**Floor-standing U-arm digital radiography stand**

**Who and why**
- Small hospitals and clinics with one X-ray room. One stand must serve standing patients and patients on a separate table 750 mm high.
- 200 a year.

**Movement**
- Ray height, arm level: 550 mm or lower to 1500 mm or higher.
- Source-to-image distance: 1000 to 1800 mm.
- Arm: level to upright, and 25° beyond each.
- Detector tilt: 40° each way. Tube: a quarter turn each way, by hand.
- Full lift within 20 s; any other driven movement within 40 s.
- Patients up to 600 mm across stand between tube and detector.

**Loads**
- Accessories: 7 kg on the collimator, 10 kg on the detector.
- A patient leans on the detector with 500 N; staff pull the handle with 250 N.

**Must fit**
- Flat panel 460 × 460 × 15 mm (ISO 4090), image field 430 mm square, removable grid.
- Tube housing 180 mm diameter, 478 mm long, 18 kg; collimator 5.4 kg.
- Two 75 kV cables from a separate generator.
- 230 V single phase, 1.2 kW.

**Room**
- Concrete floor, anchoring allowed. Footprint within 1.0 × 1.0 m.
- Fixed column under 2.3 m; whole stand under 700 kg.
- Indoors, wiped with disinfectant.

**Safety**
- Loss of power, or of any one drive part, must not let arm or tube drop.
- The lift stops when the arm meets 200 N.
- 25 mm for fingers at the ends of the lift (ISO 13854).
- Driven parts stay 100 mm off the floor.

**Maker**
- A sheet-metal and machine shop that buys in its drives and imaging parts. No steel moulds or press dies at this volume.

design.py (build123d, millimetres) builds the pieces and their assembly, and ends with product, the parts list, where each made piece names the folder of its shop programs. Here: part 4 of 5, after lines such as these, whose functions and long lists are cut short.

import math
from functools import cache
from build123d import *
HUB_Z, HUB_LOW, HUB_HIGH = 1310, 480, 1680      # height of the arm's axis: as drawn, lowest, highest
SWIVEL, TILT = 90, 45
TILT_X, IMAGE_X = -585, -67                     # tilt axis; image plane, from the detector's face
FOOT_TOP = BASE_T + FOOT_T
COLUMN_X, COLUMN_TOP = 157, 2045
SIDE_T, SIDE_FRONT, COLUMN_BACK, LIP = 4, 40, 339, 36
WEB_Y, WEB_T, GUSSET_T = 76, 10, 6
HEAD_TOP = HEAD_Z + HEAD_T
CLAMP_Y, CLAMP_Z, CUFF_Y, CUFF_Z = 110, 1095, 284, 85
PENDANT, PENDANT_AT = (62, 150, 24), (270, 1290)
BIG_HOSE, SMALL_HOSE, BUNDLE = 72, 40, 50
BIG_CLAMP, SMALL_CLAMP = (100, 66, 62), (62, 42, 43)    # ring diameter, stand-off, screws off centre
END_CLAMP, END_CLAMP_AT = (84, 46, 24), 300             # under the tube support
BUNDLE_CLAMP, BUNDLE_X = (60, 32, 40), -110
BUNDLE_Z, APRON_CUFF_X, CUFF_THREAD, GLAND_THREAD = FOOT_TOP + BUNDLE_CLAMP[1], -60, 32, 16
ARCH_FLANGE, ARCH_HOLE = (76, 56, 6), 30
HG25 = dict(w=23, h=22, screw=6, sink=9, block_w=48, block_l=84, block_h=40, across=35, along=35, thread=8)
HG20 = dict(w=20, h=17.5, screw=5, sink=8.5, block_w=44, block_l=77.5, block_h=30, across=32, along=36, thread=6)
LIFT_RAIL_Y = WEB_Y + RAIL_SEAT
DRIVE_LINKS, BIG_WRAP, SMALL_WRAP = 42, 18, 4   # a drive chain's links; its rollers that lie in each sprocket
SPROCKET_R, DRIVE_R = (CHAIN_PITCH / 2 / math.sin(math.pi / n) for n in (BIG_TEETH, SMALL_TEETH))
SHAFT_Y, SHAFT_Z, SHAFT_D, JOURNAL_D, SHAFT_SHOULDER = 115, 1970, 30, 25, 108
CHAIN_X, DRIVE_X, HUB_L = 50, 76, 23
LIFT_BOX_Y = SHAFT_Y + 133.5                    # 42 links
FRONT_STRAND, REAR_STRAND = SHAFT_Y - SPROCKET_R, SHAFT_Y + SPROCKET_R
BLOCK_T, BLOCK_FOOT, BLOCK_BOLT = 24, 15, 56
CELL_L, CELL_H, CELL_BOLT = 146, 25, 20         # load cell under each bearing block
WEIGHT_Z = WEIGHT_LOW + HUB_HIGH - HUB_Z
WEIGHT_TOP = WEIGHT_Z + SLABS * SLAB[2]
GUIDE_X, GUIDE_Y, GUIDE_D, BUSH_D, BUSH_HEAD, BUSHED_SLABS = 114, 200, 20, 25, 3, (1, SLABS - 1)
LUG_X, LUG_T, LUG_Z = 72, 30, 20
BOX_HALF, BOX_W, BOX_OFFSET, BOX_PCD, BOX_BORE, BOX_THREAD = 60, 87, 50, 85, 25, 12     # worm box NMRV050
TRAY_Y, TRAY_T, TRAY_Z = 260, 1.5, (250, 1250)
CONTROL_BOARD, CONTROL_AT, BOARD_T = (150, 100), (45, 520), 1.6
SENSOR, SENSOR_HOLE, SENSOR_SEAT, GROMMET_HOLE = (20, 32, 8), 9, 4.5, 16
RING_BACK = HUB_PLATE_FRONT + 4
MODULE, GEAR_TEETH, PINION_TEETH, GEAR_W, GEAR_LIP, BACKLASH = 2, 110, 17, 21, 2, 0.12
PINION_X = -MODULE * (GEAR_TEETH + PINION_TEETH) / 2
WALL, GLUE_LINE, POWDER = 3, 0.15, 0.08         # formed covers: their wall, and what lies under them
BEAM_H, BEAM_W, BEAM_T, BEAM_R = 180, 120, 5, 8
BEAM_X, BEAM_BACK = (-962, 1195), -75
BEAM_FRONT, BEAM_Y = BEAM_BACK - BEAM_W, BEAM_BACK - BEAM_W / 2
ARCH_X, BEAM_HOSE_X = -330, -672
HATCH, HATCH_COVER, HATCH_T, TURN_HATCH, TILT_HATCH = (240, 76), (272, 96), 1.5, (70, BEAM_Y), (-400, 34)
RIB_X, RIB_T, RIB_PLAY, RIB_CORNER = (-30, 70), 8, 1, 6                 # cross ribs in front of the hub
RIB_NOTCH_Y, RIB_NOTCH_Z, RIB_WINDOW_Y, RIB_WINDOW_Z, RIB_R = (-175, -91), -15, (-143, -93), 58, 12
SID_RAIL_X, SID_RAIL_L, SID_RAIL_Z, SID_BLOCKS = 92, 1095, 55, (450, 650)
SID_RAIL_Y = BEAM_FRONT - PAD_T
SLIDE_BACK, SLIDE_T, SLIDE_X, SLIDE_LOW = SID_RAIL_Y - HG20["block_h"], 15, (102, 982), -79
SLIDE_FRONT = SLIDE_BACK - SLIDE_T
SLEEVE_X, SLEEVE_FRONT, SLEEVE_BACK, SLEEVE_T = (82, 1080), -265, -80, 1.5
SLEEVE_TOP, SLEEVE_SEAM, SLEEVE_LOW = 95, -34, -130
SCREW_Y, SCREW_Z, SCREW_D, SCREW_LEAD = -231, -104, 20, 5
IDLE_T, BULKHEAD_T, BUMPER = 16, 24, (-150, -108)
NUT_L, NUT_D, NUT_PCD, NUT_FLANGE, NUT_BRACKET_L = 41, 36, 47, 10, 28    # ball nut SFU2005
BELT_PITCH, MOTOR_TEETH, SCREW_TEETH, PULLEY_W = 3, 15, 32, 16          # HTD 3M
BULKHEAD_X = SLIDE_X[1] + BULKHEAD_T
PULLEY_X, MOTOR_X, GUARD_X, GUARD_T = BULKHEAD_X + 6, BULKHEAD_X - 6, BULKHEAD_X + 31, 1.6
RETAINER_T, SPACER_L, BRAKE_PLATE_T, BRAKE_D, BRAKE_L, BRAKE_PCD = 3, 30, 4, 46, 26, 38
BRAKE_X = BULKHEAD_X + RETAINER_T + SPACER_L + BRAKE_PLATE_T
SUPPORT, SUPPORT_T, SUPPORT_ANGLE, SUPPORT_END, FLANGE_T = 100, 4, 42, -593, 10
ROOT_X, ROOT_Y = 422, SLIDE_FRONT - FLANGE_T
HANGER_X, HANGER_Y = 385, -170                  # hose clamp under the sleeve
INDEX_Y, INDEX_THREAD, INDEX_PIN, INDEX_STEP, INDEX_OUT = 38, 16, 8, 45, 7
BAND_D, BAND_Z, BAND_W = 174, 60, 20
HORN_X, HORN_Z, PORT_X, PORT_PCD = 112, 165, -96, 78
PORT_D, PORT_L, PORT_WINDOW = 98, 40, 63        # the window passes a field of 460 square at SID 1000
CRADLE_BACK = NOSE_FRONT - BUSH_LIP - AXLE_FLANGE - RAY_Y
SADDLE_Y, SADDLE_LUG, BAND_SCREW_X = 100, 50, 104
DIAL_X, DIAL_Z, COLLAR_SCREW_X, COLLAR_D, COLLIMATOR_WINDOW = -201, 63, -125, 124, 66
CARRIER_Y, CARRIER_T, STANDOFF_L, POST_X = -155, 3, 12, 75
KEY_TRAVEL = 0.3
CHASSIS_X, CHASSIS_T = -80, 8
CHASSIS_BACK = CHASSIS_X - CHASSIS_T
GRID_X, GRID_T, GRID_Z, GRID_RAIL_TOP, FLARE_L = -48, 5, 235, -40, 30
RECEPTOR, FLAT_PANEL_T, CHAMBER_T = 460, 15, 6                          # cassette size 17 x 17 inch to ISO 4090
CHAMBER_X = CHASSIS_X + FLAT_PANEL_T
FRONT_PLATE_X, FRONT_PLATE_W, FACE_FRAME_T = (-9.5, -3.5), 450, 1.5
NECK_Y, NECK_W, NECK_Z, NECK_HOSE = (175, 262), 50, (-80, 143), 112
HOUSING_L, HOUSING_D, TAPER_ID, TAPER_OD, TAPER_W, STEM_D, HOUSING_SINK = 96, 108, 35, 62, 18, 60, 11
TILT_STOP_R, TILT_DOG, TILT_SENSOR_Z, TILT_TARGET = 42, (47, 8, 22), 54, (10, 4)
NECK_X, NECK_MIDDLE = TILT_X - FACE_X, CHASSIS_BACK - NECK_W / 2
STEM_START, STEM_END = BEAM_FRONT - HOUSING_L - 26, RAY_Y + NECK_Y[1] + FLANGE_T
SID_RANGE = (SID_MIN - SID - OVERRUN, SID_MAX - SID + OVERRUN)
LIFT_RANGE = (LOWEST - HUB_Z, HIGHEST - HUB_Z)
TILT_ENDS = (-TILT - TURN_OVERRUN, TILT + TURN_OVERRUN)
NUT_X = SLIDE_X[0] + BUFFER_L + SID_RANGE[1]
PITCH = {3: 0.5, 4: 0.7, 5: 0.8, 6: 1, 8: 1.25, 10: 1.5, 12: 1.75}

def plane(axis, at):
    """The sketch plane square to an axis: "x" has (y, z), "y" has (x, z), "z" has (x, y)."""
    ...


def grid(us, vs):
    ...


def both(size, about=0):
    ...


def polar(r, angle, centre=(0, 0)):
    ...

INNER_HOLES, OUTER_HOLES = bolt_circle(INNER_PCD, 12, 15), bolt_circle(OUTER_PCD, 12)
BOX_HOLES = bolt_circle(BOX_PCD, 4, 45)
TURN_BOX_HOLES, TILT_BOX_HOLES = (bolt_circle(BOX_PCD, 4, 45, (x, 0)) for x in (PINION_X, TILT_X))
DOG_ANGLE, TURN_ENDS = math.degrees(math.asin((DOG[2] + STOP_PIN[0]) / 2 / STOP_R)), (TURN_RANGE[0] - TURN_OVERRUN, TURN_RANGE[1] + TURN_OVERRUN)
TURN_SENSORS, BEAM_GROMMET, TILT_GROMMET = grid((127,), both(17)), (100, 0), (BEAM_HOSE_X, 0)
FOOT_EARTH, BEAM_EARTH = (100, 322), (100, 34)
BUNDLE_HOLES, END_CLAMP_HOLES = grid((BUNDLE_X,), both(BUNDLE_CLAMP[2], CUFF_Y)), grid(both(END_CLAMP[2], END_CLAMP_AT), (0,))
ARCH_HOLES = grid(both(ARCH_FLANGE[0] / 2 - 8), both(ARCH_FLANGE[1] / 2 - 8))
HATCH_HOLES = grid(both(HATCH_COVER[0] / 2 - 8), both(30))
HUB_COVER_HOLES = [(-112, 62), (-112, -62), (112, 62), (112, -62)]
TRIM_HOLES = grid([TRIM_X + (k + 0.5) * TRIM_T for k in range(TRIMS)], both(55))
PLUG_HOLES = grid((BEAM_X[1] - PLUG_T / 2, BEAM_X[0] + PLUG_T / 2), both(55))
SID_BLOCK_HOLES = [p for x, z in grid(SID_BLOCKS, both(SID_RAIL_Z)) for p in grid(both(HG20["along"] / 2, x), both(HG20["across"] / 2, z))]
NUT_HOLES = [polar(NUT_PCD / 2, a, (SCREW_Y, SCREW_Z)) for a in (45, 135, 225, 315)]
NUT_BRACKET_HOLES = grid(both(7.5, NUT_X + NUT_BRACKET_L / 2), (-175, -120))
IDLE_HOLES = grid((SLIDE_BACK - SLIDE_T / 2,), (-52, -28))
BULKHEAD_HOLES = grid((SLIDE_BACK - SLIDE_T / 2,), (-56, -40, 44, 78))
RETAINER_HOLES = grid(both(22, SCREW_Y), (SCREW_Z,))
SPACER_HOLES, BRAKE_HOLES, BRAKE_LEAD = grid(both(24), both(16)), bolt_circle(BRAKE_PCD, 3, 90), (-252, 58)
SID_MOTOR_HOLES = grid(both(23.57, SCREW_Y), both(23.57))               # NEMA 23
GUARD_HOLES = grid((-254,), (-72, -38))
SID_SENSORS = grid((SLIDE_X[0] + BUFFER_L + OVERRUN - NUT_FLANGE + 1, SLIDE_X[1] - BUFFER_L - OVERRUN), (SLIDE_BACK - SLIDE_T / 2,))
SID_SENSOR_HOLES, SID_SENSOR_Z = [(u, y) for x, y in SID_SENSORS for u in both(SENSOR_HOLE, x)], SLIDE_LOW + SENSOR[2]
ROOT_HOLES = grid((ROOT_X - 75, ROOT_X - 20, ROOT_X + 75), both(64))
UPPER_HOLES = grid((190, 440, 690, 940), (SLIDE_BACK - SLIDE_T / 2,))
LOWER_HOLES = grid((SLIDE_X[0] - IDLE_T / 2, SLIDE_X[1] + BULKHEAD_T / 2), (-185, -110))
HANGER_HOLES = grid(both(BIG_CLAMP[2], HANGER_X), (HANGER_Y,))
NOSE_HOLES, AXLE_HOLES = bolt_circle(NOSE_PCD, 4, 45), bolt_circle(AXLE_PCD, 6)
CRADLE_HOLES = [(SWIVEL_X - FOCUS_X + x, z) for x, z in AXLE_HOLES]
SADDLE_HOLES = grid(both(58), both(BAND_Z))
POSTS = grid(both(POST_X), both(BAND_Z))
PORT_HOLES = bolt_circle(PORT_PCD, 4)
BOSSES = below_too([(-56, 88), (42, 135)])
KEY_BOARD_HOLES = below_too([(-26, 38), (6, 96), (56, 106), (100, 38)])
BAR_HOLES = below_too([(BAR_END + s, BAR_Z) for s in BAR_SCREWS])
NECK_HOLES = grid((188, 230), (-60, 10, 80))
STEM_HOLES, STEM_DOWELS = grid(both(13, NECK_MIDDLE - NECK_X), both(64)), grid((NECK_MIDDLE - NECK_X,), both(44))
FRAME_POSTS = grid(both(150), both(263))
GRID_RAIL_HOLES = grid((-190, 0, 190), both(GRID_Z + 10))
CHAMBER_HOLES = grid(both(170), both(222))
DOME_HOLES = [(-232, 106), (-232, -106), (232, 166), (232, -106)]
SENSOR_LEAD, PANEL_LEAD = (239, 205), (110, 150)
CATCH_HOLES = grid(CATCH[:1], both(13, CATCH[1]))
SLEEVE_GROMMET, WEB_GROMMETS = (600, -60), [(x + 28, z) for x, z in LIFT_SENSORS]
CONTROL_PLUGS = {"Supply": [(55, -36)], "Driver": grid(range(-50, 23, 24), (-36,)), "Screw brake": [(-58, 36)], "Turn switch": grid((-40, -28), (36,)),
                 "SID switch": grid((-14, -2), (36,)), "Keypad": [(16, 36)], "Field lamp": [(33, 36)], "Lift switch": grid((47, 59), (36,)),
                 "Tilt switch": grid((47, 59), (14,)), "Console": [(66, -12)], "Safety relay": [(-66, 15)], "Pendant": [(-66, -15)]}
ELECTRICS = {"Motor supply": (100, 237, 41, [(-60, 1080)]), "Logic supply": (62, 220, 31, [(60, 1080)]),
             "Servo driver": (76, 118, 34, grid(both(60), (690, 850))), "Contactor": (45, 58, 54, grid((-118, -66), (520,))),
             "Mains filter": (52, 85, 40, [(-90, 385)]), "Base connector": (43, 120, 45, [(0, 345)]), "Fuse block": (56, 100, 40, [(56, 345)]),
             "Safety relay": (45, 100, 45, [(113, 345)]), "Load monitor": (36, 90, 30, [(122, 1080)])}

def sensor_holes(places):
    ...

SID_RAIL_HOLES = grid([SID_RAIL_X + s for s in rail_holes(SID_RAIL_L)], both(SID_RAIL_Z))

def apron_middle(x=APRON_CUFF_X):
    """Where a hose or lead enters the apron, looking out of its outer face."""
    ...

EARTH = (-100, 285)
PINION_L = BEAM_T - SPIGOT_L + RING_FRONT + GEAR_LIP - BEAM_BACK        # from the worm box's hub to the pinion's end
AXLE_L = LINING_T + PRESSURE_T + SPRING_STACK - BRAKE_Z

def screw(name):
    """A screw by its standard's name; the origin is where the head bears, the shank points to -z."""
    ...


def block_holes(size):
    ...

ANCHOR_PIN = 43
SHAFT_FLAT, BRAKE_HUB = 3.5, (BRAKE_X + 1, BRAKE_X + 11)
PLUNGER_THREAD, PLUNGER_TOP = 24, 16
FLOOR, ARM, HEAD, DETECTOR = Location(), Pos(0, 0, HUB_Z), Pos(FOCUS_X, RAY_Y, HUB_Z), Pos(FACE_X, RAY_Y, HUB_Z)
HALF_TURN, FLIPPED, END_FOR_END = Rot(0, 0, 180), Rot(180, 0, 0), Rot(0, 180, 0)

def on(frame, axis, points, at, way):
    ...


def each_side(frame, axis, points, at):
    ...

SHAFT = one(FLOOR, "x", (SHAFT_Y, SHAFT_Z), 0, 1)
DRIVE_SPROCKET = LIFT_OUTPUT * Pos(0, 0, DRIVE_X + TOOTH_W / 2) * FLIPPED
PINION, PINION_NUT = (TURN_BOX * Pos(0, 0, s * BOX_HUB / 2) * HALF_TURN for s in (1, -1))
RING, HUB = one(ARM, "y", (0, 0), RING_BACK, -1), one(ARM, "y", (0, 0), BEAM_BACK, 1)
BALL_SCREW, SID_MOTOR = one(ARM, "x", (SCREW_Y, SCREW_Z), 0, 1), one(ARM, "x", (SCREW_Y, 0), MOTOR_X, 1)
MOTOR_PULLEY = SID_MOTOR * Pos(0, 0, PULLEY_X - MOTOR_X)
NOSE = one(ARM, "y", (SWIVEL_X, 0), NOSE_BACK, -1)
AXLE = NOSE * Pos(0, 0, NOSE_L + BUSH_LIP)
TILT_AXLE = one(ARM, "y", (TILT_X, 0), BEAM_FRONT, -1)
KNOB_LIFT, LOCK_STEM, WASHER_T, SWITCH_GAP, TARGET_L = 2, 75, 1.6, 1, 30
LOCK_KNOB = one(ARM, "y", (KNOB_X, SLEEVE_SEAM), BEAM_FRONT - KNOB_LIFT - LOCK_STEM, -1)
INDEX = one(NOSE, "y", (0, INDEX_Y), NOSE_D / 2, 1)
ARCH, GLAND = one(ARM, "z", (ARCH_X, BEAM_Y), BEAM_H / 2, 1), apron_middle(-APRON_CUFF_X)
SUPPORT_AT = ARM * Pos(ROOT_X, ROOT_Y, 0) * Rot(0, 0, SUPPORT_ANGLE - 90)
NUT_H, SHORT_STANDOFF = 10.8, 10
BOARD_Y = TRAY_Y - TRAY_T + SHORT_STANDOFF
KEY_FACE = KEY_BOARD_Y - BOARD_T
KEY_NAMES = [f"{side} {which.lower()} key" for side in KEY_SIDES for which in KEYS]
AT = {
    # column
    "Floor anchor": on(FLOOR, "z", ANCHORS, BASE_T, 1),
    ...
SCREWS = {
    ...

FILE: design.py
    "arm": {
        "Inner ring screw": ("ISO4762 M8x30", on(ARM, "y", INNER_HOLES, RING_BACK - 9, 1)),
        "Beam earth screw": ("ISO7380 M4x6", on(ARM, "y", [BEAM_EARTH], BEAM_BACK + 0.8, 1)),
        "Turn box screw": ("ISO4762 M8x16", on(ARM, "y", TURN_BOX_HOLES, BEAM_BACK, 1)),
        "Turn switch screw": ("ISO4762 M3x10", on(ARM, "y", sensor_holes(TURN_SENSORS), BEAM_BACK + SENSOR_SEAT, 1)),
        "Hub cover screw": ("ISO7380 M5x8", on(ARM, "y", HUB_COVER_HOLES, BEAM_BACK + POWDER + WALL, 1)),
        "Plug screw": ("ISO7380 M6x16", on(ARM, "y", TRIM_HOLES + PLUG_HOLES, BEAM_BACK, 1)),
        "Hatch screw": ("ISO7380 M4x6", [place for at in AT["Hatch cover"] for place in on(at, "z", HATCH_HOLES, HATCH_T, 1)]),
        "Arch screw": ("ISO7380 M5x12", on(ARCH, "z", ARCH_HOLES, ARCH_FLANGE[2], 1)),
        "SID rail screw": ("ISO4762 M5x20", on(ARM, "y", SID_RAIL_HOLES, SID_RAIL_Y - HG20["h"] + HG20["sink"], -1)),
        "Nut screw": ("ISO4762 M6x20", on(ARM, "x", NUT_HOLES, NUT_X - NUT_FLANGE, -1)),
        "Nut bracket screw": ("ISO4762 M5x30", on(ARM, "z", NUT_BRACKET_HOLES, SCREW_Z - 11, -1)),
        "Housing screw": ("ISO4762 M8x100", on(TILT_AXLE, "z", BOX_HOLES, HOUSING_L - HOUSING_SINK, 1))},
    "pinion": {"Pinion screw": ("ISO4762 M8x100", [PINION * Pos(0, 0, PINION_L)])},
    "slide": {
        "SID block screw": ("ISO4762 M5x14", on(ARM, "y", SID_BLOCK_HOLES, SLIDE_FRONT + 6, -1)),
        "Idle screw": ("ISO4762 M6x25", on(ARM, "x", IDLE_HOLES, SLIDE_X[0] - IDLE_T + 7, -1)),
        "Bulkhead screw": ("ISO4762 M6x30", on(ARM, "x", BULKHEAD_HOLES, BULKHEAD_X - 7, 1)),
        "Retainer screw": ("ISO7380 M4x12", on(ARM, "x", RETAINER_HOLES, BULKHEAD_X + RETAINER_T, 1)),
        "Spacer screw": ("ISO4762 M5x50", on(BALL_SCREW, "z", SPACER_HOLES, BRAKE_X, 1)),
        "Brake screw": ("ISO4762 M3x30", on(BALL_SCREW, "z", BRAKE_HOLES, BRAKE_X + BRAKE_L, 1)),
        "SID motor screw": ("ISO4762 M4x16", on(ARM, "x", SID_MOTOR_HOLES, BULKHEAD_X + WASHER_T, 1)),
        "Guard screw": ("ISO4762 M4x40", on(ARM, "x", GUARD_HOLES, GUARD_X, 1)),
        "End clamp screw": ("ISO7380 M4x10", on(SUPPORT_AT, "z", END_CLAMP_HOLES, -SUPPORT / 2 - 6, -1)),
        "SID switch screw": ("ISO4762 M3x10", on(ARM, "z", SID_SENSOR_HOLES, SID_SENSOR_Z - SENSOR_SEAT, -1)),
        "Root screw": ("ISO4762 M8x25", on(ARM, "y", ROOT_HOLES, ROOT_Y, -1)),
        "Nose screw": ("ISO4762 M8x20", on(NOSE, "z", NOSE_HOLES, 12, 1)),
        "Upper sleeve screw": ("ISO7380 M4x10", on(ARM, "z", UPPER_HOLES, SLEEVE_TOP, 1)),
        "Lower sleeve screw": ("ISO7380 M5x10", on(ARM, "z", LOWER_HOLES, SLEEVE_LOW, -1)),
        "Hanger screw": ("ISO4762 M4x10", on(ARM, "z", HANGER_HOLES, SLEEVE_LOW - 6, -1))},
    "SID rotor": {"Pulley screw": ("ISO4026 M4x5", on(MOTOR_PULLEY, "y", [(0, -4)], SHAFT_FLAT + 5, 1))},
    "tube head": {
        "Axle screw": ("ISO4762 M10x25", [AXLE * Pos(0, 0, -AXLE_L - 5) * FLIPPED]),
        "Cradle screw": ("ISO4762 M6x14", on(HEAD, "y", CRADLE_HOLES, SADDLE_Y + 7, -1)),
        "Saddle screw": ("ISO4762 M8x30", on(HEAD, "y", SADDLE_HOLES, CRADLE_BACK, 1)),
        "Ring screw": ("ISO4762 M8x70", on(HEAD, "y", grid(both(BAND_SCREW_X), both(BAND_Z)), SADDLE_LUG, 1)),
        "Port screw": ("ISO4762 M6x45", on(HEAD, "x", PORT_HOLES, PORT_X - PORT_L + 7, -1)),
        "Collar screw": ("ISO4026 M6x16", each_side(HEAD, "y", [(COLLAR_SCREW_X, 0)], PORT_D / 2 - 2.5 + 16)),
        "Post screw": ("ISO7380 M6x12", on(HEAD, "y", POSTS, CARRIER_Y - CARRIER_T, -1)),
        "Post set screw": ("ISO4026 M5x6", each_side(HEAD, "z", grid(both(POST_X), (7 - SADDLE_Y,)), BAND_Z + BAND_W / 2)),
        "Bar screw": ("ISO7380 M6x16", on(HEAD, "y", BAR_HOLES, CARRIER_Y - CARRIER_T, -1)),
        "Key board screw": ("ISO7380 M3x6", on(HEAD, "y", KEY_BOARD_HOLES, KEY_FACE, -1)),
        "Shell screw": ("TAPPING 4.2x19", on(HEAD, "y", BOSSES, CARRIER_Y, 1))},
    "detector": {
        "Stem screw": ("ISO4762 M8x25", on(ARM, "y", [(TILT_X + x, z) for x, z in STEM_HOLES], STEM_END, 1)),
        "Neck screw": ("ISO10642 M8x25", on(DETECTOR, "x", NECK_HOLES, CHASSIS_X, 1)),
        "Chamber screw": ("ISO7380 M4x30", on(DETECTOR, "x", CHAMBER_HOLES, CHAMBER_X + CHAMBER_T, 1)),
        "Grid rail screw": ("ISO4762 M4x50", on(DETECTOR, "x", GRID_RAIL_HOLES, GRID_RAIL_TOP + FACE_FRAME_T, 1)),
        "Catch screw": ("ISO4762 M4x45", on(DETECTOR, "x", CATCH_HOLES, GRID_X + 5, 1)),
        "Frame screw": ("TAPPING 4.2x25", on(DETECTOR, "x", FRAME_POSTS, CHASSIS_BACK, -1)),
        "Dome screw": ("ISO4762 M4x16", on(DETECTOR, "x", DOME_HOLES, CHASSIS_BACK - 10, -1))},
}
FASTENERS = {name: row for rows in SCREWS.values() for name, row in rows.items()}
AT.update({name: places for name, (_, places) in FASTENERS.items()})
AT["Key plunger"] = AT["Key switch"]
AT.update({f"{name} {part}": AT[name] for name in ("Shaft bearing", "Screw bearing", "Thrust bearing", "Tilt bearing") for part in ("inner", "outer")})


def fitted(name):
    return [at * screw(FASTENERS[name][0]) for at in AT[name]]


# ================================================================ Pieces, by the body that carries them
BLUE, WHITE, ZINC, BLACK, ALLOY = "#6a7fd0 paint", "#e4e1d8 paint", "zinc steel", "blackened steel", "aluminium"
STEEL, SHEET, C45, CHROME_MOLY, ALUMINIUM = "mild steel S235", "steel DC01", "steel C45", "alloy steel 42CrMo4", "aluminium 6061-T6"


def made(material, finish, **words):
    return {"material": material, "finish": finish, **words}


def bought(name, material="steel", finish="steel", grams=None, **words):
    return {"bought": name, "material": material, "finish": finish, **({"grams": grams} if grams else {}), **words}


def standard(name):
    return {"bought": name}


def tapped(axis, points, d, a, b, male=False, pitch=None):
    ends = lambda p: [list(plane(axis, at).from_local_coords(Vector(*p))) for at in (a, b)]
    return [{"male": male, "d": d, "pitch": pitch or PITCH[d], "from": ends(p)[0], "to": ends(p)[1]} for p in points]


MIDDLE = [(0, 0)]
BOX_THREADS = [t for s in (-1, 1) for t in tapped("z", BOX_HOLES, 8, s * BOX_W / 2, s * (BOX_W / 2 - BOX_THREAD))]
LIFT_UNIT = "worm gearbox NMRV050 80:1 with 48 V 400 W brake servo motor and multi-turn encoder"
TURN_UNIT = "worm gearbox NMRV050 40:1 with planetary 15:1, 48 V 200 W brake servo motor and multi-turn encoder"
TILT_UNIT = "worm gearbox NMRV050 60:1 with planetary 70:1, 48 V 60 W servo motor and multi-turn encoder"
SID_UNIT, SCREW_UNIT = "NEMA 23 brake servo motor 48 V 150 W with multi-turn encoder", "ball screw SFU2005 with nut, ends machined"
BRAKE_UNIT, INDEX_UNIT = "spring-applied brake 1.3 Nm, 24 V 7 W, bore 8 with flat", "indexing plunger M16 x 1.5 with spring, 8 mm tapered pin and knob"
HUB_RING, TAPER, THRUST = "crossed roller bearing RU148", "tapered roller bearing 32007", "sealed angular contact ball bearing 7002, paired"
TUBE_UNIT, COLLIMATOR_UNIT = "rotating-anode X-ray tube assembly 150 kV 300 kHU with thermostat", "manual X-ray collimator with 24 V LED field lamp"
SWITCH = bought("flat inductive limit switch 24 V, 5 mm on all metals, normally closed, with lead", "PBT", "black plastic", 40)
BUFFER = bought("rubber buffer 25 x 20 with M6 stud", "rubber", "black rubber", threads=tapped("z", MIDDLE, 6, 0, -10, True))
GROMMET = bought("rubber grommet 16 x 11", "rubber", "black rubber")
CUFF = bought("conduit fitting M32 x 1.5 for hose 40", "PA6", "#d8d4c8 plastic", threads=tapped("z", MIDDLE, CUFF_THREAD, 0, -10, True, 1.5))
BIG_HOLDER = bought("conduit holder for hose 72", "PA6", "#d8d4c8 plastic")
CHAIN_ANCHOR = bought("chain anchor M12 for 08B-1", threads=tapped("z", MIDDLE, 12, 0, 26))
LUG = bought("serrated ring lug M4 for 2.5 mm2", "brass", "tin")
HARD_PIN = bought("hardened dowel pin ISO 8734 10x26")
KEY_SWITCH = bought("tactile switch 12 x 12 x 7.3, 5 N", "PA6", "black plastic", 0.5)


def gearbox(name):
    return bought(name, "aluminium", "#8d9299 paint", 2400, threads=BOX_THREADS)


def rail_blocks(name, size, grams):
    return bought(name, grams=grams, threads=tapped("y", block_holes(size), size["screw"], size["block_h"], size["block_h"] - size["thread"]))


PIECES = {
    "frame": {
        "Base plate": made(STEEL, BLUE), "Foot plate": made(STEEL, BLUE), "Right side": made(STEEL, BLUE), "Left side": made(STEEL, BLUE),
        "Web": made(STEEL, BLUE), "Gusset": made(STEEL, BLUE), "Head plate": made(STEEL, BLUE), "Panel bracket": made(STEEL, ZINC),
        "Scale panel": made(SHEET, BLUE, inside="black paint"), "Panel stiffener": made("galvanised steel DX51D", ZINC),
        "Cap": made(SHEET, BLUE), "Skirt": made(SHEET, BLUE), "Skirt apron": made(SHEET, BLUE), "Rear cover": made(SHEET, BLUE),
        "Buffer shelf": made(STEEL, ZINC), "Guide tube": made(STEEL, "steel"), "Bearing block": made(ALUMINIUM, ALLOY), "Motor bracket": made(STEEL, ZINC),
        "Tray": made("galvanised steel DX51D", ZINC), "Control board": made("FR4", "#1f6b3a plastic"),
        "Floor anchor": bought("M12 sleeve anchor with washer and nut", finish=ZINC), "Lift rail": bought("linear rail HGR25 x 1480", grams=4750),
        "Lift buffer": BUFFER, "Lift switch": SWITCH, "Web grommet": GROMMET, "Shaft bearing outer": standard("BEARING 6205"),
        "Lift gearbox": gearbox(LIFT_UNIT), "Lift motor": bought(LIFT_UNIT, finish="black paint", grams=1800),
        "Drive chain": bought(f"roller chain 08B-1, {DRIVE_LINKS} links", finish=BLACK, grams=370),
        "Load cell": bought("bending-beam load cell 500 kg with lead", "steel", "steel", 600, threads=tapped("z", grid((0,), both(BLOCK_BOLT)), 10, CELL_H, CELL_H - 15)),
        "Pendant": bought("hand control with eight keys, stop button with 2 NC contacts, magnet back and coiled lead", "ABS", "#dedbd2 plastic", 280),
        "Pendant gland": bought("cable gland M16 x 1.5 with bend guard", "PA6", "#9a9c9e plastic", threads=tapped("z", MIDDLE, GLAND_THREAD, 0, -8, True, 1.5)),
        "Gland nut": bought("lock nut M16 x 1.5", "PA6", "#9a9c9e plastic", threads=tapped("z", MIDDLE, GLAND_THREAD, 0, 5, pitch=1.5)),
        "Guide washer": bought("washer DIN 440 R 6.6 x 22 x 2", finish=ZINC), "Tray standoff": standard("STANDOFF M3x10"), "Earth stud": standard("STUD M4x12"), "Earth nut": standard("ISO4032 M4"),
        "Tray nut": standard("CLINCH M4"), "Earth lug": LUG, "Cord grip": bought("cable clamp for a bundle of 50", "PA6", "black plastic"),
        "Motor supply": bought("power supply 230 V to 48 V 1000 W", "aluminium", ALLOY, 1500),
        "Logic supply": bought("power supply 230 V to 24 V 200 W", "aluminium", ALLOY, 550),
        "Servo driver": bought("servo driver 48 V 10 A, 30 A peak, with brake output and braking resistor", "aluminium", "black paint", 420),
        "Contactor": bought("two-pole DC contactor 48 V 40 A with 24 V coil and mirror contact", "PA6", "#55585c plastic", 300),
        "Fuse block": bought("fused distribution block, 4 x 10 A slow at 48 V and 4 x 3 A at 24 V", "PA6", "#9a9c9e plastic", 180),
        "Safety relay": bought("two-channel safety relay 24 V with four inputs and contactor feedback", "PA6", "#d8b418 plastic", 250),
        "Load monitor": bought("load cell monitor 24 V, two channels, with window limits and NC contact", "PA6", "#55585c plastic", 150),
        "Mains filter": bought("mains filter 230 V 10 A with double-pole switch and fuses", "steel", ZINC, 280),
        "Base connector": bought("terminal block 230 V 10 A with earth bar, data socket and cord grip", "PA6", "#9a9c9e plastic", 200),
        "Right hose clamp": BIG_HOLDER, "Left hose clamp": bought("conduit holder for hose 40", "PA6", "#d8d4c8 plastic"),
        "Flange cuff": bought("split flange conduit fitting for hose 72", "PA6", "#d8d4c8 plastic"), "Apron cuff": CUFF,
        "Cuff nut": bought("lock nut M32 x 1.5", "PA6", "#d8d4c8 plastic", threads=tapped("z", MIDDLE, CUFF_THREAD, 0, 5, pitch=1.5))},
    "head shaft": {"Head shaft": made(C45, "steel"), "Sprocket": made(C45, BLACK), "Sprocket key": bought("parallel key DIN 6885 A 8x7x28"),
                   "Shaft bearing inner": standard("BEARING 6205")},
    "lift output": {"Lift output": bought(LIFT_UNIT, grams=1300), "Drive sprocket": made(C45, BLACK), "Drive key": bought("parallel key DIN 6885 A 5x5x22")},
    "counterweight": {"Weight slab": made(STEEL, "dark grey paint"), "Guide bush": made("acetal (POM)", "white plastic"), "Tie nut": standard("ISO4032 M12"),
                      "Weight anchor": CHAIN_ANCHOR},

    "carriage": {
        "Carriage plate": made(ALUMINIUM, ALLOY), "Chain lug": made(STEEL, ZINC), "Cheek": made(ALUMINIUM, WHITE), "Hub plate": made(ALUMINIUM, WHITE),
        "Ring gear": made(CHROME_MOLY, BLACK), "Stop pin": HARD_PIN, "Target nut": standard("ISO4032 M10"),
        "Lift block": rail_blocks("linear guide block HGH25CA", HG25, 510), "Lug nut": standard("ISO4032 M12"),
        "Lug anchor": CHAIN_ANCHOR, "Hub bearing outer": bought(HUB_RING, grams=3000)},
    "arm": {
        "Beam": made(STEEL, WHITE), "Hub": made(STEEL, WHITE), "Hub cover": made("ABS", WHITE), "Trim weight": made(STEEL, WHITE), "End plug": made(ALUMINIUM, WHITE),
        "Nut bracket": made(ALUMINIUM, ALLOY), "Tilt housing": made(ALUMINIUM, BLUE), "Hub bearing inner": bought(HUB_RING, grams=1900), "Beam cuff": CUFF,
        "Stop dog": made(STEEL, WHITE), "Beam rib": made(STEEL, WHITE), "Beam grommet": GROMMET, "Beam lug": LUG,
        "Rail pad": made(STEEL, WHITE), "Hatch cover": made(SHEET, WHITE), "Arch flange": bought("flange conduit fitting for hose 40", "PA6", "black plastic"),
        "End bumper": bought("self-adhesive safety bumper 180 x 120 x 25, 24 V, normally closed, with lead", "foam", "#d8d4c8 rubber", 200),
        "Tilt pin": HARD_PIN, "Switch nut": standard("ISO4035 M8x1"),
        "Tilt switch": bought("flush inductive switch M8 x 1, 24 V, 1.5 mm, normally open, with lead", "stainless steel", "steel", 25, threads=tapped("z", MIDDLE, 8, 0, 45, True, 1)),
        "Turn gearbox": gearbox(TURN_UNIT), "Turn motor": bought(TURN_UNIT, finish="black paint", grams=2200), "Turn switch": SWITCH,
        "Tilt gearbox": gearbox(TILT_UNIT), "Tilt motor": bought(TILT_UNIT, finish="black paint", grams=1700), "Tilt bearing outer": bought(TAPER, grams=90),
        "SID rail": bought("linear rail HGR20 x 1095", grams=2420), "Ball nut": bought(SCREW_UNIT, grams=300)},
    "pinion": {"Pinion": made(CHROME_MOLY, BLACK), "Turn output": bought(TURN_UNIT, grams=1100), "Pinion nut": made(C45, BLACK),
               "Pinion key": bought("parallel key DIN 6885 A 8x7x36"), "Nut key": bought("parallel key DIN 6885 A 8x7x28")},
    "slide": {
        "Slide plate": made(ALUMINIUM, ALLOY), "Idle bulkhead": made(ALUMINIUM, ALLOY), "Drive bulkhead": made(ALUMINIUM, ALLOY), "Bearing retainer": made(STEEL, ZINC),
        "Upper sleeve": made(SHEET, WHITE), "Lower sleeve": made(SHEET, WHITE), "Root flange": made(STEEL, WHITE), "Tube support": made(STEEL, WHITE),
        "Nose plate": made(STEEL, WHITE), "Nose": made(ALUMINIUM, WHITE), "Swivel bush": made("phosphor bronze", "bronze"), "Belt guard": made("ABS", "black plastic"),
        "Upper border": made(STEEL, WHITE), "Lower border": made(STEEL, WHITE), "Brake plate": made(STEEL, ZINC), "Brake spacer": bought("steel spacer 5.3 x 8 x 30", finish=ZINC),
        "Screw brake": bought(BRAKE_UNIT, finish=BLACK, grams=230), "Thrust bearing outer": bought(THRUST, grams=18), "Motor washer": bought("thick washer DIN 7349 4.3 x 12 x 1.6", finish=ZINC),
        "Index body": bought(INDEX_UNIT, finish=BLACK, grams=50, threads=tapped("z", MIDDLE, INDEX_THREAD, 0, -PLUNGER_THREAD, True, 1.5)),
        "SID block": rail_blocks("linear guide block HGH20CA", HG20, 300), "SID buffer": BUFFER, "SID switch": SWITCH, "Screw bearing outer": standard("BEARING 6002"),
        "SID motor": bought(SID_UNIT, finish="black paint", grams=1100, threads=tapped("z", [(y - SCREW_Y, z) for y, z in SID_MOTOR_HOLES], 4, 0, -12)),
        "SID belt": bought("timing belt HTD 3M-279-15", "rubber", "black rubber"), "Sleeve grommet": GROMMET, "Hanger nut": standard("CLINCH M4"), "Hose hanger": BIG_HOLDER,
        "End hose clamp": bought("narrow conduit holder for hose 72", "PA6", "#d8d4c8 plastic")},
    "ball screw": {
        "Ball screw": bought(SCREW_UNIT, grams=2100, threads=tapped("z", MIDDLE, 12, PULLEY_X + PULLEY_W - 1, PULLEY_X + PULLEY_W + 9, True, 1)),
        "Screw bearing inner": standard("BEARING 6002"), "Screw pulley": bought("timing pulley HTD 3M, 32 teeth, bore 12 with keyway", "aluminium", ALLOY),
        "Pulley key": bought("parallel key DIN 6885 A 4x4x14"), "Pulley nut": standard("ISO4035 M12x1"),
        "Thrust bearing inner": bought(THRUST, grams=12), "Brake rotor": bought(BRAKE_UNIT, grams=30)},
    "SID rotor": {"SID rotor": bought(SID_UNIT, grams=300),
                  "Motor pulley": bought("timing pulley HTD 3M, 15 teeth, bore 8, flanged", "aluminium", ALLOY, threads=tapped("y", [(0, -4)], 4, 9, 4))},
    "lock knob": {"Lock knob": bought("clamping knob 35 with M8 x 75 stud and nylon pad", "bakelite", "black plastic", 50, threads=tapped("z", MIDDLE, 8, 0, -LOCK_STEM, True))},
    "index knob": {"Index knob": bought(INDEX_UNIT, finish="black plastic", grams=35)},
    "tube head": {
        "Tube axle": made(C45, BLACK), "Axle washer": made(STEEL, ZINC), "Cradle plate": made(ALUMINIUM, WHITE), "Saddle": made(ALUMINIUM, WHITE),
        "Pressure washer": made(STEEL, ZINC), "Friction washer": bought("brake lining washer 54 x 25.5 x 2", "friction lining", "#4a3f36 plastic", 7),
        "Disc spring": bought("disc spring DIN 2093 C 50, 1300 N as fitted", "spring steel", BLACK, 14),
        "Ring cap": made(ALUMINIUM, WHITE), "Port adapter": made(ALUMINIUM, ALLOY), "Keypad post": made(ALUMINIUM, ALLOY), "Keypad carrier": made(STEEL, WHITE),
        "Handlebar": made("stainless steel 304", BLUE), "Key board": made("FR4", "#1f6b3a plastic"), "Keypad shell": made("ABS", WHITE), "Shell boss": made("ABS", "white plastic"),
        "Swivel peg": standard("ISO2338 8x20"), "Bar plug": made(ALUMINIUM, ALLOY), "Keypad standoff": standard("STANDOFF M3x12"), "Stop nut": standard("ISO4035 M16x1"),
        "X-ray tube": bought(TUBE_UNIT, "aluminium", "#cfc8b8 paint", 16000, threads=tapped("x", PORT_HOLES, 6, PORT_X, PORT_X + 14)),
        "Tube end": bought(TUBE_UNIT, "aluminium", "#4a4a50 paint", 1000), "Cable plug": bought("75 kV three-pin elbow plug to IEC 60526", "PA6", "#b9b6ae plastic", 350),
        "Collimator": bought(COLLIMATOR_UNIT, "aluminium", WHITE, 5200, threads=[t for s in (-1, 1) for t in tapped("y", [(COLLAR_SCREW_X, 0)], 6, s * COLLAR_D / 2, s * PORT_D / 2)]),
        "Collimator face": bought(COLLIMATOR_UNIT, "aluminium", "#d9d6cd paint", 130), "Collimator window": bought(COLLIMATOR_UNIT, "PC", "clear", 35),
        "Collimator knob": bought(COLLIMATOR_UNIT, "ABS", "#dedbd2 plastic", 25),
        "Key switch": KEY_SWITCH, "Lamp": bought("green LED 5 mm on a 9 mm spacer", "PC", "#35c05a plastic", 1),
        "Stop button": bought("emergency stop button 16 mm, latching, 2 NC contacts 24 V 2 A", "PA6", "#c0281e plastic", 25, threads=tapped("z", MIDDLE, 16, 0, -14, True, 1))},
    "detector": {
        "Tilt axle": made(STEEL, BLUE, threads=tapped("z", MIDDLE, TAPER_ID, 2.2, 13, True, 1.5)), "Tilt dog": made(STEEL, BLUE), "Stem": made(STEEL, BLUE), "Stem flange": made(STEEL, BLUE),
        "Neck block": made(ALUMINIUM, WHITE), "Chassis": made(STEEL, "black paint"), "Grid rail": made("acetal (POM)", "black plastic"),
        "Face frame": made(SHEET, "black paint"), "Stem dowel": standard("ISO2338 8x20"),
        "Detector frame": made("ABS", BLUE), "Front plate": made("phenolic laminate", "#3b382f paint"),
        "Slot bezel": made("ABS", BLUE), "Frame post": made("ABS", "white plastic"), "Dome": made("ABS", WHITE), "Dome lug": made("ABS", "white plastic"), "End cap": made("ABS", WHITE),
        "Tilt output": bought(TILT_UNIT, grams=1100), "Tilt bearing inner": bought(TAPER, grams=130), "Tilt key": bought("parallel key DIN 6885 A 8x7x36"),
        "Lock nut": bought("self-locking shaft nut KM7, M35 x 1.5", threads=tapped("z", MIDDLE, TAPER_ID, 0, 8, pitch=1.5)), "Neck cuff": CUFF,
        "Flat panel": bought("flat-panel X-ray detector 17 x 17 inch, caesium iodide, lead-backed, 24 V 15 W", "aluminium", "#2a2a2c paint", 4000),
        "Exposure sensor": bought("three-field ionisation chamber", "PC", "#8c8c88 plastic", 900),
        "Grid": bought("anti-scatter grid 12:1 in a steel frame with handle", "steel", "#1c1c1e paint", 2200), "Grid catch": bought("block magnet with two screw holes", "magnet", "black plastic", 30)},
}
KEY_PIECES = {"Key plunger": KEY_SWITCH, **{name: made("resin", BLUE) for name in KEY_NAMES}}
for body, rows in SCREWS.items():
    PIECES[body].update({name: standard(size) for name, (size, _) in rows.items()})


def each(*names):
    """All copies of these pieces; a name that ends in a number is one copy."""
    return [c for name in names for c in ([name] if name[-1].isdigit() else [f"{name}-{k + 1}" for k in range(len(AT.get(name, "1")))])]


def joined(how, a, b):
    """Joins copies pair by pair, or every copy of the first to the one copy of the second."""
    firsts, seconds = each(a), each(b)
    return [[x, y, how] for x, y in zip(firsts, seconds * (len(firsts) // len(seconds)))]


JOINS = [join for how, pairs in {
    "weld": [("Web", "Foot plate"), ("Web", "Head plate"), ("Gusset", "Web"), ("Gusset", "Foot plate"),
             *((side, other) for side in ("Right side", "Left side") for other in ("Web", "Foot plate", "Head plate")),
             ("Beam rib", "Beam"), ("Hub", "Beam"), ("Stop dog", "Beam"), ("Rail pad", "Beam"), ("Upper border", "Upper sleeve"), ("Lower border", "Lower sleeve"),
             ("Tube support", "Root flange"), ("Tube support", "Nose plate"), ("Stem", "Tilt axle"), ("Tilt dog", "Tilt axle"), ("Stem", "Stem flange")],
    "press": [("Shaft bearing outer", "Bearing block"), ("Shaft bearing inner", "Head shaft"), ("Tray standoff", "Tray"), ("Earth stud", "Tray"), ("Keypad standoff", "Keypad carrier"),
              ("Tray nut", "Tray"), ("Stop pin", "Ring gear"), ("Hanger nut", "Lower sleeve"), ("Swivel bush", "Nose"),
              ("Swivel peg", "Tube axle"), ("Screw bearing inner", "Ball screw"), ("Thrust bearing inner", "Ball screw"), ("Tilt pin", "Tilt housing"), ("Stem dowel", "Neck block"),
              ("Tilt bearing outer", "Tilt housing"), ("Tilt bearing inner", "Tilt axle"), ("Cable plug", "X-ray tube"), ("Tube end", "X-ray tube"),
              *zip(KEY_NAMES, each("Key plunger"))],
    "snap": [("Web grommet", "Web"), ("Beam grommet", "Beam"), ("Sleeve grommet", "Lower sleeve")],
    "solder": [("Key switch", "Key board"), ("Lamp", "Key board")],
    "glue": [("Shell boss", "Keypad shell"), ("Frame post", "Detector frame"), ("Front plate", "Face frame"), ("Slot bezel", "Detector frame"),
             ("Dome lug", "Dome"), ("End cap", "Dome"), ("Panel stiffener", "Scale panel"), ("End bumper", "Beam"), ("Friction washer", "Pressure washer")],
    "magnet": [("Grid", "Grid catch"), ("Pendant", "Right side")]}.items() for pair in pairs for join in joined(how, *pair)]

# ================================================================ Motion
X, Y, Z = [1, 0, 0], [0, 1, 0], [0, 0, 1]
LEFT, FRONT, DOWN = [-1, 0, 0], [0, -1, 0], [0, 0, -1]
RIGHT, BACK, UP = X, Y, Z


def joint(name, kind, parent, body, place, axis, **words):
    return {"name": name, "type": kind, "on": parent, "moves": body, "at": [round(c, 3) for c in place.position], "axis": axis, **words}


# The driven axes are listed from stop to stop; the limit switches end the working range one overrun earlier.
JOINTS = [
    joint("lift", "slide", "frame", "carriage", ARM * Pos(0, LIFT_RAIL_Y, 0), UP, range=LIFT_RANGE),
    joint("arm rotation", "hinge", "carriage", "arm", RING, FRONT, range=TURN_ENDS),
    joint("SID", "slide", "arm", "slide", ARM * Pos(sum(SID_BLOCKS) / 2, SID_RAIL_Y, 0), RIGHT, range=SID_RANGE),
    # The brake (2600 N on two faces, about 28 Nm) holds the head and its accessories at any angle; the index pin catches at every 45 degrees
    joint("tube swivel", "hinge", "slide", "tube head", AXLE, FRONT, range=both(SWIVEL), after={"index": INDEX_OUT}, holds_by=["Friction washer-1", "Swivel bush-2"]),
    joint("detector tilt", "hinge", "arm", "detector", TILT_AXLE, FRONT, range=TILT_ENDS),
    joint("index", "slide", "slide", "index knob", INDEX, UP, range=(0, INDEX_OUT)),
    # The knob can be screwed right out; its range is its working turns
    joint("slide lock", "screw", "slide", "lock knob", LOCK_KNOB, BACK, pitch=PITCH[8], range=(0, KNOB_LIFT / PITCH[8] * 360)),
    joint("counterweight", "slide", "frame", "counterweight", Pos(0, GUIDE_Y, WEIGHT_Z), DOWN, range=LIFT_RANGE),
    joint("head shaft", "hinge", "frame", "head shaft", SHAFT, RIGHT),
    joint("lift output", "hinge", "frame", "lift output", DRIVE_SPROCKET, RIGHT),
    joint("pinion", "hinge", "arm", "pinion", PINION, FRONT),
    joint("ball screw", "hinge", "slide", "ball screw", BALL_SCREW * Pos(0, 0, BULKHEAD_X), RIGHT),
    joint("SID rotor", "hinge", "slide", "SID rotor", SID_MOTOR, RIGHT),
    *[joint(name.lower(), "slide", "tube head", name.lower(), at, BACK, range=(0, KEY_TRAVEL)) for name, at in zip(KEY_NAMES, AT["Key switch"])],
]
COUPLES = [
    {"follows": "counterweight", "drive": "lift", "ratio": 1, "cable": True},
    {"follows": "head shaft", "drive": "lift", "ratio": -math.degrees(1 / SPROCKET_R), "cable": True},
    # Two drive chains, one on each side of the worm box; either holds the arm
    *[{"follows": "lift output", "drive": "head shaft", "between": [f"Drive sprocket-{k}", f"Sprocket-{k + 2}"], "belt": f"Drive chain-{k}"} for k in (1, 2)],
    {"follows": "pinion", "drive": "arm rotation", "ratio": GEAR_TEETH / PINION_TEETH, "between": ["Pinion-1", "Ring gear-1"]},
    {"follows": "ball screw", "drive": "SID", "ratio": 360 / SCREW_LEAD, "between": ["Ball screw-1", "Ball nut-1"], "unit": True},
    {"follows": "SID rotor", "drive": "ball screw", "between": ["Motor pulley-1", "Screw pulley-1"], "belt": "SID belt-1"},
]
STOPS = [{"joint": name, "at": at, "between": pair} for name, ends, pairs in (
    ("lift", LIFT_RANGE, [["Chain lug-1", f"Lift buffer-{k}"] for k in (1, 2)]),
    ("arm rotation", TURN_ENDS, [["Stop dog-1", f"Stop pin-{k}"] for k in (1, 2)]),
    ("SID", SID_RANGE, [[f"SID buffer-{k}", "Nut bracket-1"] for k in (2, 1)]),
    ("detector tilt", TILT_ENDS, [["Tilt dog-1", f"Tilt pin-{k}"] for k in (1, 2)]),
    ("tube swivel", both(SWIVEL), [["Swivel peg-1", "Nose-1"]] * 2)) for at, pair in zip(ends, pairs)]

# The drivers hold each motor to what its worm box bears, and let it reach half as much again for 2 s; the motors run at 3000 rpm, the SID's at 2100.
#   Lift: 1.27 Nm x 80 at 55 % is 56 Nm, limited to 45; x 3 at 95 % on R60.7. Its worm locks itself.
#   Rotation: 0.64 Nm x 15 x 40 at 50 % is 190 Nm, limited to 82; x 6.47 at 95 %.
#   SID: 0.48 Nm x 32 / 15 on a 5 mm lead at 82 %. The screw's own brake holds 1600 N if the belt fails.
#   Tilt: 0.19 Nm x 70 x 60, limited to 80 Nm. Its worm locks itself.
DRIVES = [
    {"joint": "lift", "by": ["Lift gearbox-1", "Lift output-1"], "rated": 2100, "peak": 3100, "speed": 79, "brake": True},
    {"joint": "arm rotation", "by": ["Turn gearbox-1", "Turn output-1"], "rated": 500, "peak": 750, "speed": 4.6, "brake": True},
    {"joint": "SID", "by": ["SID motor-1", "SID rotor-1"], "rated": 1050, "peak": 1570, "speed": 82, "brake": True},
    {"joint": "detector tilt", "by": ["Tilt gearbox-1", "Tilt output-1"], "rated": 80, "peak": 120, "speed": 4.3},
]

# The three hoses are corrugated and drawn smooth, and a cable with several cores is one line
# The big hose is slit, and closes round the 75 kV cables once their plugs have passed the column's two windows
GREY, LEAD, RED, DARK_BLUE, EARTH_LEAD, HOSE = "#77797c rubber", "black rubber", "#b03028 rubber", "#2850a0 rubber", "#9aa82c rubber", "#d5d0c3 plastic"
LOOM_Y = COLUMN_BACK - 12


def leg(body, *points, frame=FLOOR):
    """Points that one body carries; a point may bring its own direction."""
    return [(body, (frame * Pos(*p[:3])).position, Vector(p[3]) if len(p) > 3 else None) for p in points]


def cable(d, finish, way):
    through = []
    for k, (body, at, heading) in enumerate(way):
        before, after = way[max(k - 1, 0)][1], way[min(k + 1, len(way) - 1)][1]
        heading = heading or sum(((b - a).normalized() for a, b in ((before, at), (at, after)) if a != b), Vector())
        through.append([body, [round(c, 2) for c in at], [round(c, 4) for c in heading.normalized()]])
    return {"d": d, "finish": finish, "through": through}


def backward(way):
    return [(body, at, heading and -heading) for body, at, heading in reversed(way)]


def inside(hose, start, end):
    """A cable's way in a hose, off its middle at the two ends."""
    return [(body, at + (start if k == 0 else end if k == len(hose) - 1 else Vector()), heading) for k, (body, at, heading) in enumerate(hose)]


def lift_chain(x):
    """One row of an 08B-1 chain's plates, from the carriage over its sprocket to the counterweight."""
    pin = NUT_H + ANCHOR_PIN
    over = [(x, *polar(SPROCKET_R, a, (SHAFT_Y, SHAFT_Z)), (0, *polar(1, a - 90))) for a in (180, 135, 90, 45, 0)]
    return cable(5, BLACK, leg("carriage", (x, FRONT_STRAND, HUB_Z + LUG_Z + pin, UP)) + leg("frame", *over[:2]) + leg("head shaft", over[2]) + leg("frame", *over[3:])
                 + leg("counterweight", (x, REAR_STRAND, WEIGHT_TOP + pin, DOWN)))


APRON = Plane(apron_middle()).offset(3)
UNDER_SUPPORT = [(s, 0, -SUPPORT / 2 - END_CLAMP[1], Plane(SUPPORT_AT).x_dir) for s in both(40, END_CLAMP_AT)]
BIG_WAY = (leg("frame", (COLUMN_X + 3, CUFF_Y, CUFF_Z, RIGHT), (255, CUFF_Y, 130), (322, 282, 300), (305, 272, 570), (257, 258, 816), (232, 228, 990),
               (COLUMN_X + BIG_CLAMP[1], CLAMP_Y, CLAMP_Z, FRONT), (212, -60, 1061), (194, -230, 959), (186, -345, 814), (235, -355, 691), (361, -250, 614), (500, -70, 610),
               (566, 95, 699), (528, 150, 860))
           + leg("slide", (431, 40, 1022), (HANGER_X, HANGER_Y, HUB_Z + SLEEVE_LOW - BIG_CLAMP[1], FRONT), (410, -290, 1134), (492, -368, 1192))
           + leg("slide", *UNDER_SUPPORT, frame=SUPPORT_AT))
SMALL_WAY = (leg("frame", (*APRON.origin, APRON.z_dir), (-62, 436, 200), (-85, 420, 500), (-145, 388, 790), (-192, 315, 950), (-200, 215, 1060),
                 (-COLUMN_X - SMALL_CLAMP[1], CLAMP_Y, CLAMP_Z, FRONT), (-245, 15, 1093), (-347, -50, 1059), (-457, -90, 1024), (-580, -90, 1015), (-700, -10, 1000), (-790, 130, 990))
             + leg("arm", (-905, 70, -300), (-860, -90, -280), (-720, -135, -230), (BEAM_HOSE_X, BEAM_Y, -BEAM_H / 2 - 3, UP), frame=ARM))
ARCH_WAY = (leg("arm", (ARCH_X, BEAM_Y, BEAM_H / 2 + 3, UP), (-362, -142, 139), (-412, -165, 150), (-475, -215, 132), frame=ARM)
            + leg("detector", (-90, 540, 120), (-125, 410, 110), (NECK_MIDDLE, NECK_Y[1] + 3, NECK_HOSE, FRONT), frame=DETECTOR))
FLOOR_WAY = leg("frame", (60, 700, 26, LEFT), (-184, 674, 26), (-390, 617, 26), (-558, 552, 26), (-622, 425, 26), (-540, 330, 28), (-420, 312, 42), (-280, CUFF_Y + 10, 46),
                (-COLUMN_X - 15, CUFF_Y, BUNDLE_Z, RIGHT), (BUNDLE_X + 25, CUFF_Y, BUNDLE_Z, RIGHT))


def plug(name, k=0):
    x, y = CONTROL_PLUGS[name][k]
    return (CONTROL_AT[0] + x, BOARD_Y + BOARD_T, CONTROL_AT[1] - y)


def terminal(name, dx=0, k=0):
    _, length, h, places = ELECTRICS[name]
    return (places[k][0] + dx, TRAY_Y + h - 12, places[k][1] - length / 2 + 7)


def rise(start, toward):
    """Off a terminal, and round into the loom behind the units."""
    way = Vector(toward[0] - start[0], 0, toward[2] - start[2]).normalized()
    return leg("frame", (*start, BACK), (start[0] + 24 * way.X, LOOM_Y, start[2] + 24 * way.Z, way))


def jumper(d, finish, a, b):
    return cable(d, finish, rise(a, b) + backward(rise(b, a)))


def from_tray(start, *points):
    return rise(start, points[0]) + leg("frame", *points)


def into_beam(start, dx, dy, *points):
    """Down the column, and through the small hose into the beam's floor."""
    x = APRON_CUFF_X + dx
    return (from_tray(start, (x, LOOM_Y - 6, 250, DOWN), (x, 316, 90, DOWN), (x, 352, 34 - dy / 2, BACK)) + inside(SMALL_WAY, APRON.x_dir * dx + APRON.y_dir * dy, Vector(dx, dy, 0))
            + leg("arm", (BEAM_HOSE_X + dx, BEAM_Y + dy, -76, UP), *points, frame=ARM))


def to_arm(start, dx, dy, z, *points):
    """On behind the tilt's worm box, at the height z."""
    lane = BEAM_BACK - BEAM_T - 10
    return into_beam(start, dx, dy, (BEAM_HOSE_X + 6, BEAM_Y + 28, z - 18), (TILT_X - 50, lane, z, RIGHT), (TILT_X + 70, lane, z, RIGHT), *points)


def over_turn_box(y, *points):
    return ((-300, y, 10), *((PINION_X + dx, y, 72, RIGHT) for dx in (-70, 40)), *((x, y, RIB_WINDOW_Z, RIGHT) for x in RIB_X), *points)


def to_detector(start, dx, dy, z, *points):
    return (to_arm(start, dx, dy, z, (-385, BEAM_Y + 20 + dx, z - 4), (ARCH_X, BEAM_Y + dx, 40, UP)) + inside(ARCH_WAY, Vector(0, dx, 0), Vector(0, 0, dx))
            + leg("detector", (NECK_MIDDLE, NECK_Y[0], NECK_HOSE + dx, FRONT), *points, frame=DETECTOR))


def big_hose(dy, dz):
    return inside(BIG_WAY, Vector(0, dy, dz), Vector(dy, dy, dz) * 0.8)


def to_slide(start, dy, dz):
    return from_tray(start, (95, CUFF_Y + 25, 250, DOWN)) + big_hose(dy, dz)


def into_sleeve(start, dy, dz, off, *points):
    x, z = SLEEVE_GROMMET[0] + off[0], SLEEVE_GROMMET[1] + off[1]
    return to_slide(start, dy, dz) + leg("slide", (707, -543, -92), (757, -480, -85), (675, -350, -70), (x, SLEEVE_FRONT - 12, z, BACK), (x, SLEEVE_FRONT + 2, z, BACK), *points, frame=ARM)


def from_generator(dy, dz):
    return inside(FLOOR_WAY, Vector(), Vector(0, dy, dz)) + big_hose(dy, dz)


def beside_weight(k):
    """From the control board under the tray, round the counterweight and through the web to a lift switch."""
    (x, z), edge = WEB_GROMMETS[k], 144
    return from_tray(plug("Lift switch", k), (edge - 8, LOOM_Y, 285, DOWN), (edge, 295, 236), (edge, 255, 232, FRONT), (edge, 130, 232, FRONT), (edge - 10 * k, 92, 300, UP),
                     (x + 12 + 30 * k, 92, z - 90, UP), (x, WEB_Y + WEB_T + 9, z - 12, UP), (x, WEB_Y + 3, z, FRONT), (SENSOR[0] / 2, LIFT_RAIL_Y - 5.5, z, LEFT))


# Supply rails
#   230 V, 6 A    three cores from the cabinet by the floor bundle: base connector, mains filter with switch and fuses, both supplies
#   Earth         from the base connector's bar, one lead each to the tray's stud, the column's foot and the beam; 6 mm2 from the generator to the tube
#   48 V, 21 A    2 x 4 mm2 from the motor supply through both poles of two contactors to the fuse block; 2 x 1.5 mm2 and a 10 A fuse to each of four servo drivers (30 A peak)
#   24 V, 8 A     2 x 1.5 mm2 from the logic supply to the fuse block; 3 A each to the base connector, the load monitor, the safety relay and the control board,
#                 which feeds driver logic, limit switches, keypad, pendant and field lamp
#   Generator     two 75 kV cables and the stator and thermostat lead run from the floor bundle through the big hose to the tube
# Loads
#   Tilt motor and encoder: driver 1, small hose.        Lift motor, brake and encoder: driver 2, up the column.
#   Rotation motor, brake and encoder: driver 3, small hose.        SID motor, brake and encoder: driver 4, big hose and sleeve grommet.
#   Ball screw's brake: control board output, fed through the safety relay; big hose and sleeve grommet.
#   Eight limit switches: control board inputs, one lead each.        Keys and lamps: key board, by its serial lead in the big hose.
#   Pendant, with keys for all four axes: control board, by the apron's gland.        Console: control board, by the base connector's data socket.
#   Flat panel and exposure sensor: 24 V and data from the base connector, small hose and arch.        Field lamp: control board, big hose.
# Safety
#   The safety relay takes both contacts of each stop button (tube head by its own lead, pendant through the control board), the beam's end bumper and the load monitor.
#   It drops both contactors and the screw's brake: the 48 V is cut, and all brakes close.
#   The load monitor reads the two cells under the head shaft, and trips when the arm rests on something or is held back by 150 N.
#   From the four encoders the control board keeps detector, tube and both ends of the beam 120 mm off floor, base plate and skirt.
#   It takes the tube head as a disc of 350 mm radius round its axle, and keeps as far below a ceiling height set on site.
#   The SID driver stops on the drag of a tightened lock knob.
CABLES = [
    *[lift_chain(x) for middle in both(CHAIN_X) for x in both(6.2, middle)],
    cable(BIG_HOSE, HOSE, BIG_WAY), cable(SMALL_HOSE, HOSE, SMALL_WAY), cable(SMALL_HOSE, HOSE, ARCH_WAY), cable(BUNDLE, "#e2dfd6 fabric", FLOOR_WAY),
    # mains and tray
    *[cable(d, finish, inside(FLOOR_WAY, Vector(), Vector(0, dy, 12)) + backward(from_tray(terminal("Base connector", dx), (dx - 14, 312, 200), (-38, CUFF_Y + dy, 100))))
      for d, finish, dx, dy in ((9, LEAD, -8, 10), (6, GREY, 8, -6))],
    jumper(6, LEAD, terminal("Base connector", -14), terminal("Mains filter", 14)),
    jumper(3, EARTH_LEAD, terminal("Base connector", 2), (EARTH[0] + 11, TRAY_Y + 5, EARTH[1])),
    cable(3, EARTH_LEAD, from_tray(terminal("Base connector", 4), (90, FOOT_EARTH[1], 200), (FOOT_EARTH[0] + 11, FOOT_EARTH[1], FOOT_TOP + 5, DOWN))),
    *[cable(5, LEAD, from_tray(terminal("Mains filter", dx), (x, LOOM_Y, 470, UP), (x, LOOM_Y, 900, UP)) + backward(rise(terminal(name, -20), (x, 0, 900))))
      for name, dx, x in (("Motor supply", -14, -124), ("Logic supply", 0, -8))],
    jumper(10, RED, terminal("Motor supply"), terminal("Contactor", -12)),
    jumper(10, RED, terminal("Contactor"), terminal("Contactor", 12, 1)),
    jumper(10, RED, terminal("Contactor", 0, 1), terminal("Fuse block", -18)),
    *[jumper(7, RED, terminal("Fuse block", 7 * k - 10), terminal("Servo driver", -26, k)) for k in range(4)],
    jumper(7, DARK_BLUE, terminal("Logic supply", 18), terminal("Fuse block", 20)),
    *[jumper(4, DARK_BLUE, terminal("Fuse block", dx), end) for dx, end in ((-22, terminal("Base connector", 14)), (15, plug("Supply")), (17, terminal("Load monitor", -10)),
                                                                           (-14, terminal("Safety relay", 16)))],
    *[jumper(4, DARK_BLUE, terminal("Safety relay", 4 * k - 16), terminal("Contactor", 12 - 24 * k, k)) for k in range(2)],
    jumper(5, GREY, plug("Safety relay"), terminal("Safety relay", -6)),
    jumper(3, GREY, terminal("Load monitor", 10), terminal("Safety relay", 10)),
    jumper(4, GREY, plug("Console"), terminal("Base connector", 10)),
    *[jumper(5, GREY, plug("Driver", k), terminal("Servo driver", 0, k)) for k in range(4)],
    cable(6, GREY, from_tray(plug("Pendant"), (-APRON_CUFF_X, LOOM_Y - 6, 250, DOWN), (-APRON_CUFF_X, 316, 90, DOWN), (-APRON_CUFF_X, 352, 34, BACK), (*GLAND.position, APRON.z_dir),
                             (62, 440, 200), (90, 400, 600), (140, 365, 950), (COLUMN_X + 22, 320, 1100), (COLUMN_X + PENDANT[2] / 2, PENDANT_AT[0], PENDANT_AT[1] - PENDANT[1] / 2, UP))),
    # lift
    cable(7, GREY, from_tray(terminal("Servo driver", 26, 1), (10, LOOM_Y, 900, UP), (10, LOOM_Y - 10, 1300, UP), *((-37, LIFT_BOX_Y + BOX_OFFSET, z, UP) for z in (1690, SHAFT_Z - 202)))),
    *[cable(3, GREY, beside_weight(k)) for k in range(2)],
    *[cable(4, LEAD, from_tray(terminal("Load monitor", 4 * s), (100, LOOM_Y, 1240, UP), *((100 * s, COLUMN_BACK - 5, z, UP) for z in (1700, HEAD_TOP)),
                               (125 * s, 300, HEAD_TOP + 15), *((129 * s, y, HEAD_TOP + 12, FRONT) for y in (240, SHAFT_Y + CELL_L / 2)))) for s in (-1, 1)],
    # arm and detector
    cable(7, GREY, to_arm(terminal("Servo driver", 26, 0), -7, 4, 0, (-366, -96, 0, RIGHT), (-341, -102, 25, UP), (-366, -108, BOX_OFFSET, LEFT), (-383, -108, BOX_OFFSET, LEFT))),
    cable(7, GREY, to_arm(terminal("Servo driver", 26, 2), 7, 4, -10, *over_turn_box(-128, (130, -145, 45), (156, -160, -22, DOWN), (128, -162, -BOX_OFFSET, LEFT), (110, -162, -BOX_OFFSET, LEFT)))),
    *[cable(3, GREY, to_arm(plug("Turn switch", s > 0), 2 * s, 10, 12 + 2 * s, *over_turn_box(-102 + 2 * s, (90, -112, 25), (BEAM_GROMMET[0] - 2, -92, 2 * s, BACK),
                            (BEAM_GROMMET[0], BEAM_BACK - 2, 2 * s, BACK), (x - SENSOR[0] / 2, BEAM_BACK + 6, 9 * s, (3, 0, s))))) for (x, _), s in zip(TURN_SENSORS, (-1, 1))],
    cable(3, EARTH_LEAD, to_arm(terminal("Base connector", 0), 0, 5, 18, *over_turn_box(-110, (92, -116, 20), (BEAM_GROMMET[0] - 3, -94, 0, BACK),
                                (BEAM_GROMMET[0] - 3, BEAM_BACK - 2, 0, BACK), (BEAM_EARTH[0], BEAM_BACK + 4, BEAM_EARTH[1] - 14, UP)))),
    cable(3, LEAD, to_arm(terminal("Safety relay", 2), 0, 1, 22, *over_turn_box(-118, (300, BEAM_Y, 30), *((x, BEAM_Y, 0, RIGHT) for x in (1100, BEAM_X[1]))))),
    *[cable(3, GREY, into_beam(plug("Tilt switch", s > 0), 9 * s, -4, (BEAM_HOSE_X, -150, -20), *((TILT_GROMMET[0], y, 2 * s, FRONT) for y in (BEAM_FRONT + 12, BEAM_FRONT - 6)),
                               (TILT_X - 72, -232, 48 * s), (TILT_X - 28, BEAM_FRONT - TILT_SENSOR_Z, 86 * s), (TILT_X, BEAM_FRONT - TILT_SENSOR_Z, 63.5 * s, (0, 0, -s)))) for s in (-1, 1)],
    cable(7, GREY, to_detector(terminal("Base connector", 12), -3, -7, -20, (-126, 135, 130), *((x, *PANEL_LEAD, RIGHT) for x in (CHASSIS_BACK - 12, CHASSIS_X)))),
    cable(3, GREY, to_detector(terminal("Base connector", 16), 5, -7, -27, (NECK_MIDDLE, 158, 138, UP), (NECK_MIDDLE, 205, 192), (CHASSIS_BACK - 6, *SENSOR_LEAD, RIGHT),
                               (CHASSIS_X + 8, *SENSOR_LEAD, RIGHT), (CHAMBER_X + CHAMBER_T / 2, RECEPTOR / 2, SENSOR_LEAD[1], FRONT))),

    # slide
    cable(6, GREY, into_sleeve(terminal("Servo driver", 26, 3), 6, 18, (0, 2.4), (632, -252, -52), (780, -253, -10), (MOTOR_X - 138, -248, 0, RIGHT))),
    cable(3, LEAD, into_sleeve(plug("Screw brake"), -2, 20, (0, -3.9), (640, -258, -50), (760, -256, 35), *((x, *BRAKE_LEAD, RIGHT) for x in (SLIDE_X[1] - 60, BULKHEAD_X + 8)),
                               (BRAKE_X + 14, -246, 15), (BRAKE_X + 14, SCREW_Y, SCREW_Z + BRAKE_D / 2, DOWN))),
    *[cable(3, GREY, into_sleeve(plug("SID switch", s > 0), 14 + 2 * s, 14, (-2.9 * s, -2.6), (SLEEVE_GROMMET[0] - 25 * s, -257, -75, (-s, 0, 0)), (x + 70 * s, -257, -75, (-s, 0, 0)),
                                 (x + s * SENSOR[1] / 2, y - 6, -75, (-s, 0, 0)))) for (x, y), s in zip(SID_SENSORS, (1, -1))],
    # tube head, each with a loop behind it for the swivel
    cable(16, LEAD, from_generator(-10, 8) + leg("slide", (747, -570, 1205), (875, -565, 1270)) + leg("tube head", (HORN_X + 30, 190, 90), (HORN_X + 30, 60, HORN_Z, FRONT), frame=HEAD)),
    cable(16, LEAD, from_generator(-3, -11) + leg("slide", (737, -550, 1170), (850, -490, 1115)) + leg("tube head", (190, 230, -175), (HORN_X + 30, 60, -HORN_Z, FRONT), frame=HEAD)),
